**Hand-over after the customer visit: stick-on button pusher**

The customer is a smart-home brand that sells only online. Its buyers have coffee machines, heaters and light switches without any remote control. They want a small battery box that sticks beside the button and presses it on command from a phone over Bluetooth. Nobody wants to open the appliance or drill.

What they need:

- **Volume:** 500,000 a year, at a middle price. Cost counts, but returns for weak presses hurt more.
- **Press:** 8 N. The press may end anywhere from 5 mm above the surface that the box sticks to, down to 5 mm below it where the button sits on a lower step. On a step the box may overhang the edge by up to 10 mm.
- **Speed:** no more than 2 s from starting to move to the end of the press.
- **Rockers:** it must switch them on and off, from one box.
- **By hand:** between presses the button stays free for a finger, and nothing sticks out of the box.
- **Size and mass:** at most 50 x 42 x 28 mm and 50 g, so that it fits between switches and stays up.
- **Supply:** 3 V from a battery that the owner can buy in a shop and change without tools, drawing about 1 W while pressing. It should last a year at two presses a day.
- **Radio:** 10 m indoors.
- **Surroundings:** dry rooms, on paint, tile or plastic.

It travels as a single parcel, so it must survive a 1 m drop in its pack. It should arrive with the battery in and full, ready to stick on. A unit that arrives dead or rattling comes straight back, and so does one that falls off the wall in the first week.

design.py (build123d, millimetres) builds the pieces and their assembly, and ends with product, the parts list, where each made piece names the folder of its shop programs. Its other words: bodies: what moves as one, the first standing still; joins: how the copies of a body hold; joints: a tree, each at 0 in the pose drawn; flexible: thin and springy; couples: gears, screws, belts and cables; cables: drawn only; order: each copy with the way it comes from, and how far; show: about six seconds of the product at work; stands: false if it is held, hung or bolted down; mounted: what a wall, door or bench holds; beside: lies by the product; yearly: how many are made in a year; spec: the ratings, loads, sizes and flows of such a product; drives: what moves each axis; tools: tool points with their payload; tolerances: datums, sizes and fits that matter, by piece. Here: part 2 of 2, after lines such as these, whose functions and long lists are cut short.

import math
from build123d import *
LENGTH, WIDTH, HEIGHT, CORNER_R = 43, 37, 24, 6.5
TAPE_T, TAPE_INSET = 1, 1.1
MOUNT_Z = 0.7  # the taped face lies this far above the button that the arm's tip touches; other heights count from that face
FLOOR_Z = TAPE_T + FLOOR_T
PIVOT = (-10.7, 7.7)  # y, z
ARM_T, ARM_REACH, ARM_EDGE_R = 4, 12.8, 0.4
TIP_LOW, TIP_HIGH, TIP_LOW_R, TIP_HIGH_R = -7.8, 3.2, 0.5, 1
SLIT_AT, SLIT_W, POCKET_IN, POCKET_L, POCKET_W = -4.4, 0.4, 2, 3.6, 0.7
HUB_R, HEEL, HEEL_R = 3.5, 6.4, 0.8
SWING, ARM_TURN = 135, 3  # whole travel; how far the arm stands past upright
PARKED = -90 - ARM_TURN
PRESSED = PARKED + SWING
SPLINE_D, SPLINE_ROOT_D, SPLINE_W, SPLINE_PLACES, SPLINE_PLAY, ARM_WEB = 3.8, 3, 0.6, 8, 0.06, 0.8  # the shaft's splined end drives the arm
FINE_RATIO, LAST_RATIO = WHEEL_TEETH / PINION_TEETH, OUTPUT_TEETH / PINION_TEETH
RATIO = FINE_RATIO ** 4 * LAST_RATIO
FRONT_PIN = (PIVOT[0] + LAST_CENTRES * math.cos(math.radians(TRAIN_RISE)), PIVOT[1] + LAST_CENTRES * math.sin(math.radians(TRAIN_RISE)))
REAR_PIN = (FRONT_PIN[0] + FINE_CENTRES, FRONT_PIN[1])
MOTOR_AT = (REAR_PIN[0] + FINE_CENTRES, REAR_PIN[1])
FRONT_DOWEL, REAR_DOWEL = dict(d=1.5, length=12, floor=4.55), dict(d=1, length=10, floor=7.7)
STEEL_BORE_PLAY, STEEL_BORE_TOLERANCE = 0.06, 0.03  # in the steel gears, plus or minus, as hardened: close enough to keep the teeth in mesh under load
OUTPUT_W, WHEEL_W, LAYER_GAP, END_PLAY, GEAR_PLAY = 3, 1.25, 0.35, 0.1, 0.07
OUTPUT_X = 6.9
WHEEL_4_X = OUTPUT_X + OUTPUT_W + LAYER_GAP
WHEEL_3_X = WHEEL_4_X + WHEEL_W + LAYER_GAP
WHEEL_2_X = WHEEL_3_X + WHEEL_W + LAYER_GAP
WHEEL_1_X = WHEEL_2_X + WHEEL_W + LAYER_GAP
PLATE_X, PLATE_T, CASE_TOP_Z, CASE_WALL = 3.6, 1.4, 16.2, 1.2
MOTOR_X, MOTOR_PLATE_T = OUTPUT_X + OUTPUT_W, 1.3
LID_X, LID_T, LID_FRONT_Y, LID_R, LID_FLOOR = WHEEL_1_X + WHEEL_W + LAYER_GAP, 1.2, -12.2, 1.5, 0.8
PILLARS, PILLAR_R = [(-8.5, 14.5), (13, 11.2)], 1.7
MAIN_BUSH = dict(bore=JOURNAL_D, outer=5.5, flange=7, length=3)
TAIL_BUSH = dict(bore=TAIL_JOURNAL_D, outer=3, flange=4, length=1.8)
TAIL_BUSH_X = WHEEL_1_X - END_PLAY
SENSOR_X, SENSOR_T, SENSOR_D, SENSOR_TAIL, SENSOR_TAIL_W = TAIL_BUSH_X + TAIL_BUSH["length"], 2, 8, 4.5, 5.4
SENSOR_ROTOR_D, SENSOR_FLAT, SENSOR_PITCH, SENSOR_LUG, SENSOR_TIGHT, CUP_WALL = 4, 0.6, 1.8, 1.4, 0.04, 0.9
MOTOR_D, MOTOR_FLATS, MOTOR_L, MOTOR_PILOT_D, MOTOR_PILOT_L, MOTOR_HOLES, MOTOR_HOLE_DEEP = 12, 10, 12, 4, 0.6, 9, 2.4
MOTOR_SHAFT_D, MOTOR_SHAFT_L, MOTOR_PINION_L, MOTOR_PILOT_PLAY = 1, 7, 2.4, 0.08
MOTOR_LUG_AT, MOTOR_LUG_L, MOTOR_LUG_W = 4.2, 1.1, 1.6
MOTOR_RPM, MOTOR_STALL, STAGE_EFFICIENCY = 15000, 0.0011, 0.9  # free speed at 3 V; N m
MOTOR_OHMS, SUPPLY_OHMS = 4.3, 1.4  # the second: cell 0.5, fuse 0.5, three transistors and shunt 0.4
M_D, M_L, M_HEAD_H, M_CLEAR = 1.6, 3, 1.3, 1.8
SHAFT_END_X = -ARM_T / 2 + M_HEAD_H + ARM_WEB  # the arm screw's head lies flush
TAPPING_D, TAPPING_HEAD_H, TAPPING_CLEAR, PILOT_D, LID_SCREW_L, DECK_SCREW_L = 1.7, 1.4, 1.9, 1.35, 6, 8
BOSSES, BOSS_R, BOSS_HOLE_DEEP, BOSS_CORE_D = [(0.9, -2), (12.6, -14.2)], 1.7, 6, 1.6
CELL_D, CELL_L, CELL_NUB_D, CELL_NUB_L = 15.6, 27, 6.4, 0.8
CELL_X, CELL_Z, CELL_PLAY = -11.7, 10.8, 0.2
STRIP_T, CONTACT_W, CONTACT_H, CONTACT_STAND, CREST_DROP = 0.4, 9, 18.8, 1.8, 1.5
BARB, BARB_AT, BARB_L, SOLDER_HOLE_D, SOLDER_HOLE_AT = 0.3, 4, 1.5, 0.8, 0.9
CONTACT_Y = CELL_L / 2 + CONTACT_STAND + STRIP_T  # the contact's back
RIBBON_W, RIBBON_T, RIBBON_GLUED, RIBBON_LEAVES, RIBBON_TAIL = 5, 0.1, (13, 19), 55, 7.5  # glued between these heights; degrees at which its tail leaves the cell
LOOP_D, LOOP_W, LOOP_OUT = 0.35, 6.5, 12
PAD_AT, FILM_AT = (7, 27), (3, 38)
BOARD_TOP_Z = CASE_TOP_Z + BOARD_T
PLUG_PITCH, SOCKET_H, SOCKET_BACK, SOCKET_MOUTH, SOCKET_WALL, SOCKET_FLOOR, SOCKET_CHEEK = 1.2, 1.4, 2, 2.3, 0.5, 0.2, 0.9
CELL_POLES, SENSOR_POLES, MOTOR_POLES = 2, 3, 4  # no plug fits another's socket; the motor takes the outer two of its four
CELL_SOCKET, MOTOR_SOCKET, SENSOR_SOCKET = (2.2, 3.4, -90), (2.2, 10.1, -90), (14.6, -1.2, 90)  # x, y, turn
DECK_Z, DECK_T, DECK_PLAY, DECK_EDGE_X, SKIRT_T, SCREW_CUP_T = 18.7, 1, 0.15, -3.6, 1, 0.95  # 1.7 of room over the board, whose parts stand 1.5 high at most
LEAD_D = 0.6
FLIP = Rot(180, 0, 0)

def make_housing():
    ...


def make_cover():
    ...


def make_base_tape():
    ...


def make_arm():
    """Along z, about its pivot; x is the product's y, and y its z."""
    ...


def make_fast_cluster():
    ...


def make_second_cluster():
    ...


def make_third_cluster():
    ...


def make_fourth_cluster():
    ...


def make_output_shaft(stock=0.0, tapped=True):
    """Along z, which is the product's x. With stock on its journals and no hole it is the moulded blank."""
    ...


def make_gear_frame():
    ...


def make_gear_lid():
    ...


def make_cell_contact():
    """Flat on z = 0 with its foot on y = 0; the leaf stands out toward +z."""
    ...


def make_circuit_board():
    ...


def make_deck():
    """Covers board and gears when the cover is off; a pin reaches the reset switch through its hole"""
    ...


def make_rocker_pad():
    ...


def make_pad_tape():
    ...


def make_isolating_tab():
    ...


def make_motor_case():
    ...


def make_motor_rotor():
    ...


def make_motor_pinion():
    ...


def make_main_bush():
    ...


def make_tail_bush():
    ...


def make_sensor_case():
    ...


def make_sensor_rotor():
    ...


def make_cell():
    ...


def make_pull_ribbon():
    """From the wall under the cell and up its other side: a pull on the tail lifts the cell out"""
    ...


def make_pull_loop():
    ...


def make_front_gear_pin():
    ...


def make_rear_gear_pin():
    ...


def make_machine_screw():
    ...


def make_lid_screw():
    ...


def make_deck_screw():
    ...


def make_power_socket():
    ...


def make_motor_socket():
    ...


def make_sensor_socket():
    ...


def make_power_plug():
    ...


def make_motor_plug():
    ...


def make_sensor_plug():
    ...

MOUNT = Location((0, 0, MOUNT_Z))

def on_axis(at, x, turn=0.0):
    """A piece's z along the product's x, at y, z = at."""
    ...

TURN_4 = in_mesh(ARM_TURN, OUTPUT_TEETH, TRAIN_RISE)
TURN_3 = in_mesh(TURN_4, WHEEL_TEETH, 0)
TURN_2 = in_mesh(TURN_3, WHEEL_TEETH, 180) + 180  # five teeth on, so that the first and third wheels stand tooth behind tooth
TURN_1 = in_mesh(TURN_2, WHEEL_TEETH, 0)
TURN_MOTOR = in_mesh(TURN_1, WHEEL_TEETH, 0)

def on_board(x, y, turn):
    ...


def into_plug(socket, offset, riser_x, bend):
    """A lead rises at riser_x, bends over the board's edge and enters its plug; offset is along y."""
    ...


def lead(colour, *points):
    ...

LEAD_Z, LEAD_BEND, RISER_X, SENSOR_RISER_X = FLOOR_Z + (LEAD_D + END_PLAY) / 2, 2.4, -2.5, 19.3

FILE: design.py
def cell_lead(colour, side):
    """From a contact's foot, under the cell, across the floor and up to the board."""
    y = CELL_SOCKET[1] + side * PLUG_PITCH / 2
    return lead(colour, ((CELL_X, side * (CONTACT_Y - STRIP_T), FLOOR_Z + SOLDER_HOLE_AT), (0, -side, 0)), ((CELL_X, side * (CELL_L / 2 - CELL_NUB_L), LEAD_Z), (0, -side, 0)),
                ((CELL_X, y + side * LEAD_BEND, LEAD_Z), (0, -side, 0)), ((CELL_X + LEAD_BEND, y, LEAD_Z), (1, 0, 0)), ((RISER_X - LEAD_BEND, y, LEAD_Z), (1, 0, 0)),
                ((RISER_X, y, LEAD_Z + LEAD_BEND), (0, 0, 1)), *into_plug(CELL_SOCKET, side * PLUG_PITCH / 2, RISER_X, LEAD_BEND))


def motor_lead(colour, side):
    """From the motor's upper (1) or lower (-1) lug; the lower one goes round the rear bearing."""
    x, offset = MOTOR_X - MOTOR_L - MOTOR_LUG_L + LEAD_D / 2, -side * (MOTOR_POLES - 1) * PLUG_PITCH / 2
    start = ((x, MOTOR_AT[0] - side * MOTOR_LUG_W / 2, MOTOR_AT[1] + side * MOTOR_LUG_AT), (0, 0, 1))
    detour = [((x, MOTOR_AT[0] + MOTOR_PILOT_D / 2 + LEAD_D + END_PLAY, MOTOR_AT[1] + 1), (0, 0, 1))] if side < 0 else []
    return lead(colour, start, *detour, *into_plug(MOTOR_SOCKET, offset, x, LEAD_BEND + LEAD_D / 2))


def sensor_lead(colour, k):
    """From one of the sensor's three lugs, up outside the gear lid and round the board's edge."""
    y, z = SENSOR_SOCKET[1] - k * PLUG_PITCH, PIVOT[1] + k * SENSOR_PITCH
    return lead(colour, ((SENSOR_X + SENSOR_T - LEAD_D, PIVOT[0] + SENSOR_TAIL + SENSOR_LUG, z), (0, 1, 0)), ((SENSOR_RISER_X, y, z + y - PIVOT[0] - SENSOR_TAIL - SENSOR_LUG), (0, 0, 1)),
                *into_plug(SENSOR_SOCKET, -k * PLUG_PITCH, SENSOR_RISER_X, LEAD_BEND))


if __name__ == "__main__":
    cell_contact, machine_screw, lid_screw, deck_screw = make_cell_contact(), make_machine_screw(), make_lid_screw(), make_deck_screw()
    motor_holes = [(MOTOR_AT[0], MOTOR_AT[1] + side * MOTOR_HOLES / 2) for side in (-1, 1)]
    assembly = Compound(children=[
        MOUNT * make_housing(),  # Housing-1
        MOUNT * make_cover(),  # Cover-1
        MOUNT * make_base_tape(),  # Base tape-1
        on_axis(PIVOT, 0, ARM_TURN) * make_arm(),  # Arm-1
        on_axis(PIVOT, SHAFT_END_X - ARM_WEB) * FLIP * machine_screw,  # Arm screw-1
        on_axis(PIVOT, 0, ARM_TURN) * make_output_shaft(),  # Output shaft-1
        MOUNT * make_gear_frame(),  # Gear frame-1
        MOUNT * make_gear_lid(),  # Gear lid-1
        on_axis(PIVOT, OUTPUT_X - END_PLAY) * make_main_bush(),  # Main bush-1
        on_axis(PIVOT, TAIL_BUSH_X) * FLIP * make_tail_bush(),  # Tail bush-1
        on_axis(FRONT_PIN, FRONT_DOWEL["floor"]) * make_front_gear_pin(),  # Front gear pin-1
        on_axis(REAR_PIN, REAR_DOWEL["floor"]) * make_rear_gear_pin(),  # Rear gear pin-1
        on_axis(FRONT_PIN, WHEEL_4_X, TURN_4) * make_fourth_cluster(),  # Fourth cluster gear-1
        on_axis(REAR_PIN, WHEEL_3_X, TURN_3) * make_third_cluster(),  # Third cluster gear-1
        on_axis(FRONT_PIN, WHEEL_2_X, TURN_2) * make_second_cluster(),  # Second cluster gear-1
        on_axis(REAR_PIN, WHEEL_1_X, TURN_1) * make_fast_cluster(),  # Fast cluster gear-1
        on_axis(MOTOR_AT, MOTOR_X + MOTOR_SHAFT_L - MOTOR_PINION_L, TURN_MOTOR) * make_motor_pinion(),  # Motor pinion-1
        on_axis(MOTOR_AT, MOTOR_X) * make_motor_case(),  # Motor case-1
        on_axis(MOTOR_AT, MOTOR_X) * make_motor_rotor(),  # Motor rotor-1
        *[on_axis(at, MOTOR_X + MOTOR_PLATE_T) * machine_screw for at in motor_holes],  # Motor screw
        *[on_axis(at, LID_X + LID_T) * lid_screw for at in PILLARS],  # Lid screw
        on_axis(PIVOT, SENSOR_X) * make_sensor_case(),  # Angle sensor case-1
        on_axis(PIVOT, SENSOR_X, ARM_TURN) * make_sensor_rotor(),  # Angle sensor rotor-1
        MOUNT * Location((0, 0, CASE_TOP_Z)) * make_circuit_board(),  # Circuit board-1
        on_board(*CELL_SOCKET) * make_power_socket(),  # Power socket-1
        on_board(*CELL_SOCKET) * make_power_plug(),  # Power plug-1
        on_board(*MOTOR_SOCKET) * make_motor_socket(),  # Motor socket-1
        on_board(*MOTOR_SOCKET) * make_motor_plug(),  # Motor plug-1
        on_board(*SENSOR_SOCKET) * make_sensor_socket(),  # Sensor socket-1
        on_board(*SENSOR_SOCKET) * make_sensor_plug(),  # Sensor plug-1
        MOUNT * make_deck(),  # Deck-1
        *[MOUNT * Location((x, y, BOARD_TOP_Z + SCREW_CUP_T)) * deck_screw for x, y in BOSSES],  # Deck screw
        *[MOUNT * Location(Plane((CELL_X, side * CONTACT_Y, FLOOR_Z), x_dir=(side, 0, 0), z_dir=(0, -side, 0))) * cell_contact for side in (1, -1)],  # Cell contact
        MOUNT * Location((CELL_X, -CELL_L / 2, CELL_Z), (-90, 0, 0)) * make_cell(),  # Cell-1
        MOUNT * make_pull_ribbon(),  # Pull ribbon-1
        Location((*PAD_AT, TAPE_T)) * make_rocker_pad(),  # Rocker pad-1
        Location((*PAD_AT, TAPE_T + LOOP_D / 2)) * make_pull_loop(),  # Pull loop-1
        Location((*PAD_AT, 0)) * make_pad_tape(),  # Pad tape-1
        Location((*FILM_AT, 0)) * make_isolating_tab(),  # Isolating tab-1
    ])

PRESS_FORCE, RATED_TORQUE = 8, 0.113  # N at the tip; N m at the arm
STALL_TORQUE = MOTOR_STALL * MOTOR_OHMS / (MOTOR_OHMS + SUPPLY_OHMS) * RATIO * STAGE_EFFICIENCY ** 5
LOADED_SPEED = MOTOR_RPM * 6 / RATIO * (1 - RATED_TORQUE / STALL_TORQUE)  # degrees a second
MOTOR = "brushed DC motor N10, 3 V 0.7 A stall, 15000 rpm, 1.1 mN m stall, with brass pinion of 10 teeth, module 0.3"
SENSOR = "rotary potentiometer 10 kOhm, 8 mm, hollow 2 mm D-shaft"
TIP = list((on_axis(PIVOT, 0, ARM_TURN) * Pos(POCKET_IN - ARM_REACH, TIP_LOW + POCKET_IN * (-TIP_LOW - HEEL) / ARM_REACH)).position)  # under the loop's pocket
UP, DOWN, OUTBOARD, INBOARD = [0, 0, 1], [0, 0, -1], [1, 0, 0], [-1, 0, 0]


def hinge(name, at, x, **more):
    return {"name": name, "type": "hinge", "on": "case", "moves": name, "at": [x, at[0], MOUNT_Z + at[1]], "axis": [1, 0, 0], **more}


def bought_bush(size):
    name = "oil-filled sintered bronze flanged bush {bore} x {outer} x {length}, flange {flange}".format(**size)
    return {"bought": name, "material": "sintered bronze", "finish": "bronze"}


def bought_dowel(size):
    return {"bought": "dowel pin {d} x {length} to DIN 6325, hardened to 60 HRC and ground".format(**size), "material": "steel", "finish": "steel"}


def put(copies, way, travel):
    return {"put": copies.split(", "), "from": way, "travel": travel}


product = {
    "name": "Stick-on button pusher",
    "yearly": 500000,
    "pieces": {
        "Housing": {"folder": "housing", "material": "ABS", "finish": "white plastic"},
        "Cover": {"folder": "cover", "material": "ABS", "finish": "white plastic"},
        "Deck": {"folder": "deck", "material": "ABS", "finish": "white plastic"},
        "Arm": {"folder": "arm", "material": "PC", "finish": "white plastic"},
        "Base tape": {"folder": "base_tape", "material": "foam", "finish": "#b4b4b4 foam"},
        "Gear frame": {"folder": "gear_frame", "material": "PA6-GF30", "finish": "white plastic"},
        "Gear lid": {"folder": "gear_lid", "material": "PA6-GF30", "finish": "white plastic"},
        "Fast cluster gear": {"folder": "fast_cluster", "material": "acetal (POM)", "finish": "#ece6d2 plastic"},
        # Hardened steel: at stall the flanks of the last two meshes bear 1200 and 1060 MPa
        "Second cluster gear": {"folder": "second_cluster", "material": "alloy steel 42CrMo4", "finish": "steel"},
        "Third cluster gear": {"folder": "third_cluster", "material": "alloy steel 42CrMo4", "finish": "steel"},
        "Fourth cluster gear": {"folder": "fourth_cluster", "material": "alloy steel 42CrMo4", "finish": "steel"},
        "Output shaft": {"folder": "output_shaft", "material": "alloy steel 42CrMo4", "finish": "steel"},
        "Cell contact": {"folder": "cell_contact", "material": "spring steel", "finish": "nickel", "flexible": True},
        "Rocker pad": {"folder": "rocker_pad", "material": "ABS", "finish": "white plastic"},
        "Pad tape": {"folder": "pad_tape", "material": "foam", "finish": "#b4b4b4 foam"},
        "Isolating tab": {"folder": "isolating_tab", "material": "PET", "finish": "clear", "flexible": True},
        "Circuit board": {"folder": "circuit_board", "material": "FR4", "finish": "green"},
        "Motor case": {"bought": MOTOR, "material": "steel", "finish": "zinc steel", "grams": 4.3,
                       "threads": [{"male": False, "d": M_D, "pitch": 0.35, "from": [0, side * MOTOR_HOLES / 2, 0], "to": [0, side * MOTOR_HOLES / 2, -MOTOR_HOLE_DEEP]} for side in (-1, 1)]},
        "Motor rotor": {"bought": MOTOR, "material": "steel", "finish": "steel", "grams": 0.1},
        "Motor pinion": {"bought": MOTOR, "material": "brass", "finish": "brass", "grams": 0.15},
        "Main bush": bought_bush(MAIN_BUSH),
        "Tail bush": bought_bush(TAIL_BUSH),
        "Angle sensor case": {"bought": SENSOR, "material": "PBT-GF30", "finish": "black plastic", "grams": 0.3},
        "Angle sensor rotor": {"bought": SENSOR, "material": "PBT-GF30", "finish": "grey plastic", "grams": 0.05},
        "Cell": {"bought": "CR2 lithium-manganese primary cell 3 V 800 mAh", "material": "steel", "finish": "steel", "grams": 11},
        "Power socket": {"bought": "socket JST ACH BM02B, 2 poles, 2 A", "material": "PBT-GF30", "finish": "#e8e0c8 plastic", "grams": 0.04},
        "Power plug": {"bought": "plug JST ACHR-02V, 2 poles, 2 A", "material": "PBT-GF30", "finish": "white plastic", "grams": 0.03},
        "Sensor socket": {"bought": "socket JST ACH BM03B, 3 poles, 2 A", "material": "PBT-GF30", "finish": "#e8e0c8 plastic", "grams": 0.05},
        "Sensor plug": {"bought": "plug JST ACHR-03V, 3 poles, 2 A", "material": "PBT-GF30", "finish": "white plastic", "grams": 0.04},
        "Motor socket": {"bought": "socket JST ACH BM04B, 4 poles, 2 A", "material": "PBT-GF30", "finish": "#e8e0c8 plastic", "grams": 0.06},
        "Motor plug": {"bought": "plug JST ACHR-04V, 4 poles, 2 A", "material": "PBT-GF30", "finish": "white plastic", "grams": 0.05},
        "Front gear pin": bought_dowel(FRONT_DOWEL),
        "Rear gear pin": bought_dowel(REAR_DOWEL),
        "Pull ribbon": {"bought": f"polyester ribbon {RIBBON_W} x {RIBBON_T}, cut to length", "material": "fabric", "finish": "red fabric", "flexible": True},
        "Pull loop": {"bought": f"nylon line {LOOP_D}, tied into a loop", "material": "PA6", "finish": "white plastic", "flexible": True},
        # The M1.6 screws come with a thread-locking patch, which the standard's name leaves out
        "Arm screw": {"bought": f"ISO7045 M{M_D}x{M_L}"},
        "Motor screw": {"bought": f"ISO7045 M{M_D}x{M_L}"},
        "Lid screw": {"bought": f"TAPPING {TAPPING_D}x{LID_SCREW_L}"},
        "Deck screw": {"bought": f"TAPPING {TAPPING_D}x{DECK_SCREW_L}"},
    },
    "bodies": {
        "case": ["Housing-1"],
        "arm": ["Arm-1", "Output shaft-1", "Arm screw-1", "Angle sensor rotor-1"],
        "fourth gear": ["Fourth cluster gear-1"],
        "third gear": ["Third cluster gear-1"],
        "second gear": ["Second cluster gear-1"],
        "first gear": ["Fast cluster gear-1"],
        "rotor": ["Motor rotor-1", "Motor pinion-1"],
    },
    "joins": [
        ["Base tape-1", "Housing-1", "glue"],
        ["Cover-1", "Housing-1", "snap"],
        ["Main bush-1", "Gear frame-1", "press"], ["Tail bush-1", "Gear lid-1", "press"],
        # Push fits that only locate: the lid's blind holes keep the pins in, and the housing's ribs the sensor
        ["Front gear pin-1", "Gear frame-1", "press"], ["Rear gear pin-1", "Gear frame-1", "press"], ["Angle sensor case-1", "Gear lid-1", "press"],
        # On barbs; the leads are soldered to the contacts first
        ["Cell contact-1", "Housing-1", "press"], ["Cell contact-2", "Housing-1", "press"],
        ["Power socket-1", "Circuit board-1", "solder"], ["Motor socket-1", "Circuit board-1", "solder"], ["Sensor socket-1", "Circuit board-1", "solder"],
        ["Power plug-1", "Power socket-1", "snap"], ["Motor plug-1", "Motor socket-1", "snap"], ["Sensor plug-1", "Sensor socket-1", "snap"],
        ["Pull ribbon-1", "Housing-1", "glue"], ["Pad tape-1", "Rocker pad-1", "glue"], ["Pull loop-1", "Pad tape-1", "glue"],
    ],
    "joints": [
        hinge("arm", PIVOT, PLATE_X + PLATE_T, range=[PARKED, PRESSED]),
        hinge("fourth gear", FRONT_PIN, WHEEL_4_X), hinge("third gear", REAR_PIN, WHEEL_3_X),
        hinge("second gear", FRONT_PIN, WHEEL_2_X), hinge("first gear", REAR_PIN, WHEEL_1_X), hinge("rotor", MOTOR_AT, MOTOR_X),
    ],
    "couples": [
        {"follows": "fourth gear", "drive": "arm", "ratio": -LAST_RATIO, "between": ["Fourth cluster gear-1", "Output shaft-1"]},
        {"follows": "third gear", "drive": "fourth gear", "ratio": -FINE_RATIO, "between": ["Third cluster gear-1", "Fourth cluster gear-1"]},
        {"follows": "second gear", "drive": "third gear", "ratio": -FINE_RATIO, "between": ["Second cluster gear-1", "Third cluster gear-1"]},
        {"follows": "first gear", "drive": "second gear", "ratio": -FINE_RATIO, "between": ["Fast cluster gear-1", "Second cluster gear-1"]},
        {"follows": "rotor", "drive": "first gear", "ratio": -FINE_RATIO, "between": ["Motor pinion-1", "Fast cluster gear-1"]},
    ],
    "tolerances": {f"{nth} cluster gear": {"features": [{"at": [0, 0, 0], "d": dowel["d"] + STEEL_BORE_PLAY, "size": [-STEEL_BORE_TOLERANCE, STEEL_BORE_TOLERANCE]}]}
                   for nth, dowel in (("Second", FRONT_DOWEL), ("Third", REAR_DOWEL), ("Fourth", FRONT_DOWEL))},
    "drives": [{"joint": "arm", "by": ["Motor case-1", "Motor rotor-1"], "rated": RATED_TORQUE, "peak": round(STALL_TORQUE, 2), "speed": round(LOADED_SPEED), "brake": False}],
    "tools": [{"on": "Arm-1", "at": TIP, "payload_kg": round(PRESS_FORCE / 9.81, 2)}],
    # Supply: 3 V from the CR2 cell, through the contacts and the red and black leads to J1.
    # Motor rail: 3 V, 0.53 A at stall, through the reverse-cell transistor Q1 and the resettable fuse F1, which holds 0.2 A: it passes a stroke, and opens within seconds of a lasting stall.
    # Radio rail: 2 V, 10 mA, from the regulator U2, behind R6, the diode D1 and the reservoir C16, so that the motor's starts and stops don't reach the radio chip U1; AIN6 watches the reservoir.
    # Motor: H-bridge Q2 to Q5 (4 A) with shunt R1 to the radio chip's AIN4; orange and blue leads to J2.
    # Angle sensor: fed through Q6, which U1 turns on only during a stroke, wiper to AIN3; three leads to J3.
    # No brake, fan or stop button: U1 ramps the motor down and cuts it on current, time or a spent cell. At rest the bridge is open, so that a hand turns the arm against gear friction only. SW1 resets the settings.
    "cables": [
        cell_lead("red", 1), cell_lead("black", -1), motor_lead("orange", 1), motor_lead("blue", -1),
        sensor_lead("red", 1), sensor_lead("yellow", 0), sensor_lead("black", -1),
    ],
    "order": [
        {"put": ["Housing-1"]},
        put("Cell contact-1, Cell contact-2", UP, 22),
        {"group": "lid", "steps": [{"put": ["Gear lid-1"]}, put("Tail bush-1", INBOARD, 5)]},
        {"group": "drive", "steps": [
            {"put": ["Gear frame-1"]},
            put("Main bush-1, Front gear pin-1, Rear gear pin-1", OUTBOARD, 18),
            put("Motor case-1, Motor rotor-1, Motor pinion-1", INBOARD, 20),
            put("Motor screw-1, Motor screw-2", OUTBOARD, 12),
            put("Output shaft-1", OUTBOARD, 20),
            put("Fourth cluster gear-1", OUTBOARD, 15),
            put("Third cluster gear-1", OUTBOARD, 12),  # its wheel slides through the teeth of the motor's pinion
            put("Second cluster gear-1", OUTBOARD, 10),
            put("Fast cluster gear-1", OUTBOARD, 8),
            put("@lid", OUTBOARD, 6),  # after teeth, pins and bushes are greased
            put("Lid screw-1, Lid screw-2", OUTBOARD, 10),
            put("Angle sensor case-1, Angle sensor rotor-1", OUTBOARD, 5),
            put("Arm-1", INBOARD, 10),
            put("Arm screw-1", INBOARD, 6),
        ]},
        put("@drive", UP, 25),
        {"group": "board", "steps": [{"put": ["Circuit board-1"]}, put("Power socket-1, Motor socket-1, Sensor socket-1", UP, 4)]},
        put("@board", UP, 10),
        put("Power plug-1, Motor plug-1, Sensor plug-1", UP, 8),
        put("Deck-1", UP, 8),
        put("Deck screw-1, Deck screw-2", UP, 14),
        put("Pull ribbon-1", UP, 22),
        put("Cell-1", UP, 20),  # with the ribbon's tail held aside
        put("Cover-1", UP, 8),
        put("Base tape-1", DOWN, 5),
        {"group": "pad", "steps": [{"put": ["Rocker pad-1"]}, put("Pull loop-1", DOWN, 3), put("Pad tape-1", DOWN, 3)]},
        put("@pad", UP, 5),
        put("Isolating tab-1", UP, 5),  # shown pulled out; it goes in with the cell, and its end through the cover's slit
    ],
    "show": [
        {"move": {"arm": PARKED}, "seconds": 1}, {"move": {"arm": PRESSED}, "seconds": 1.4}, {"move": {"arm": PARKED}, "seconds": 1.4},
        {"move": {"arm": 20}, "seconds": 1.4}, {"move": {"arm": 0}, "seconds": 0.8},
    ],
    "stands": False,
    "mounted": ["Base tape-1"],
    "beside": ["Rocker pad-1", "Pull loop-1", "Pad tape-1", "Isolating tab-1"],
    "spec": {"size": [LENGTH, None, HEIGHT + MOUNT_Z], "grams": 42, "volts": 3, "watts": 1,
             "loads": [{"on": "Arm-1", "newtons": PRESS_FORCE, "way": UP, "at": TIP}, {"joint": "arm", "newton_metres": RATED_TORQUE}]},
}
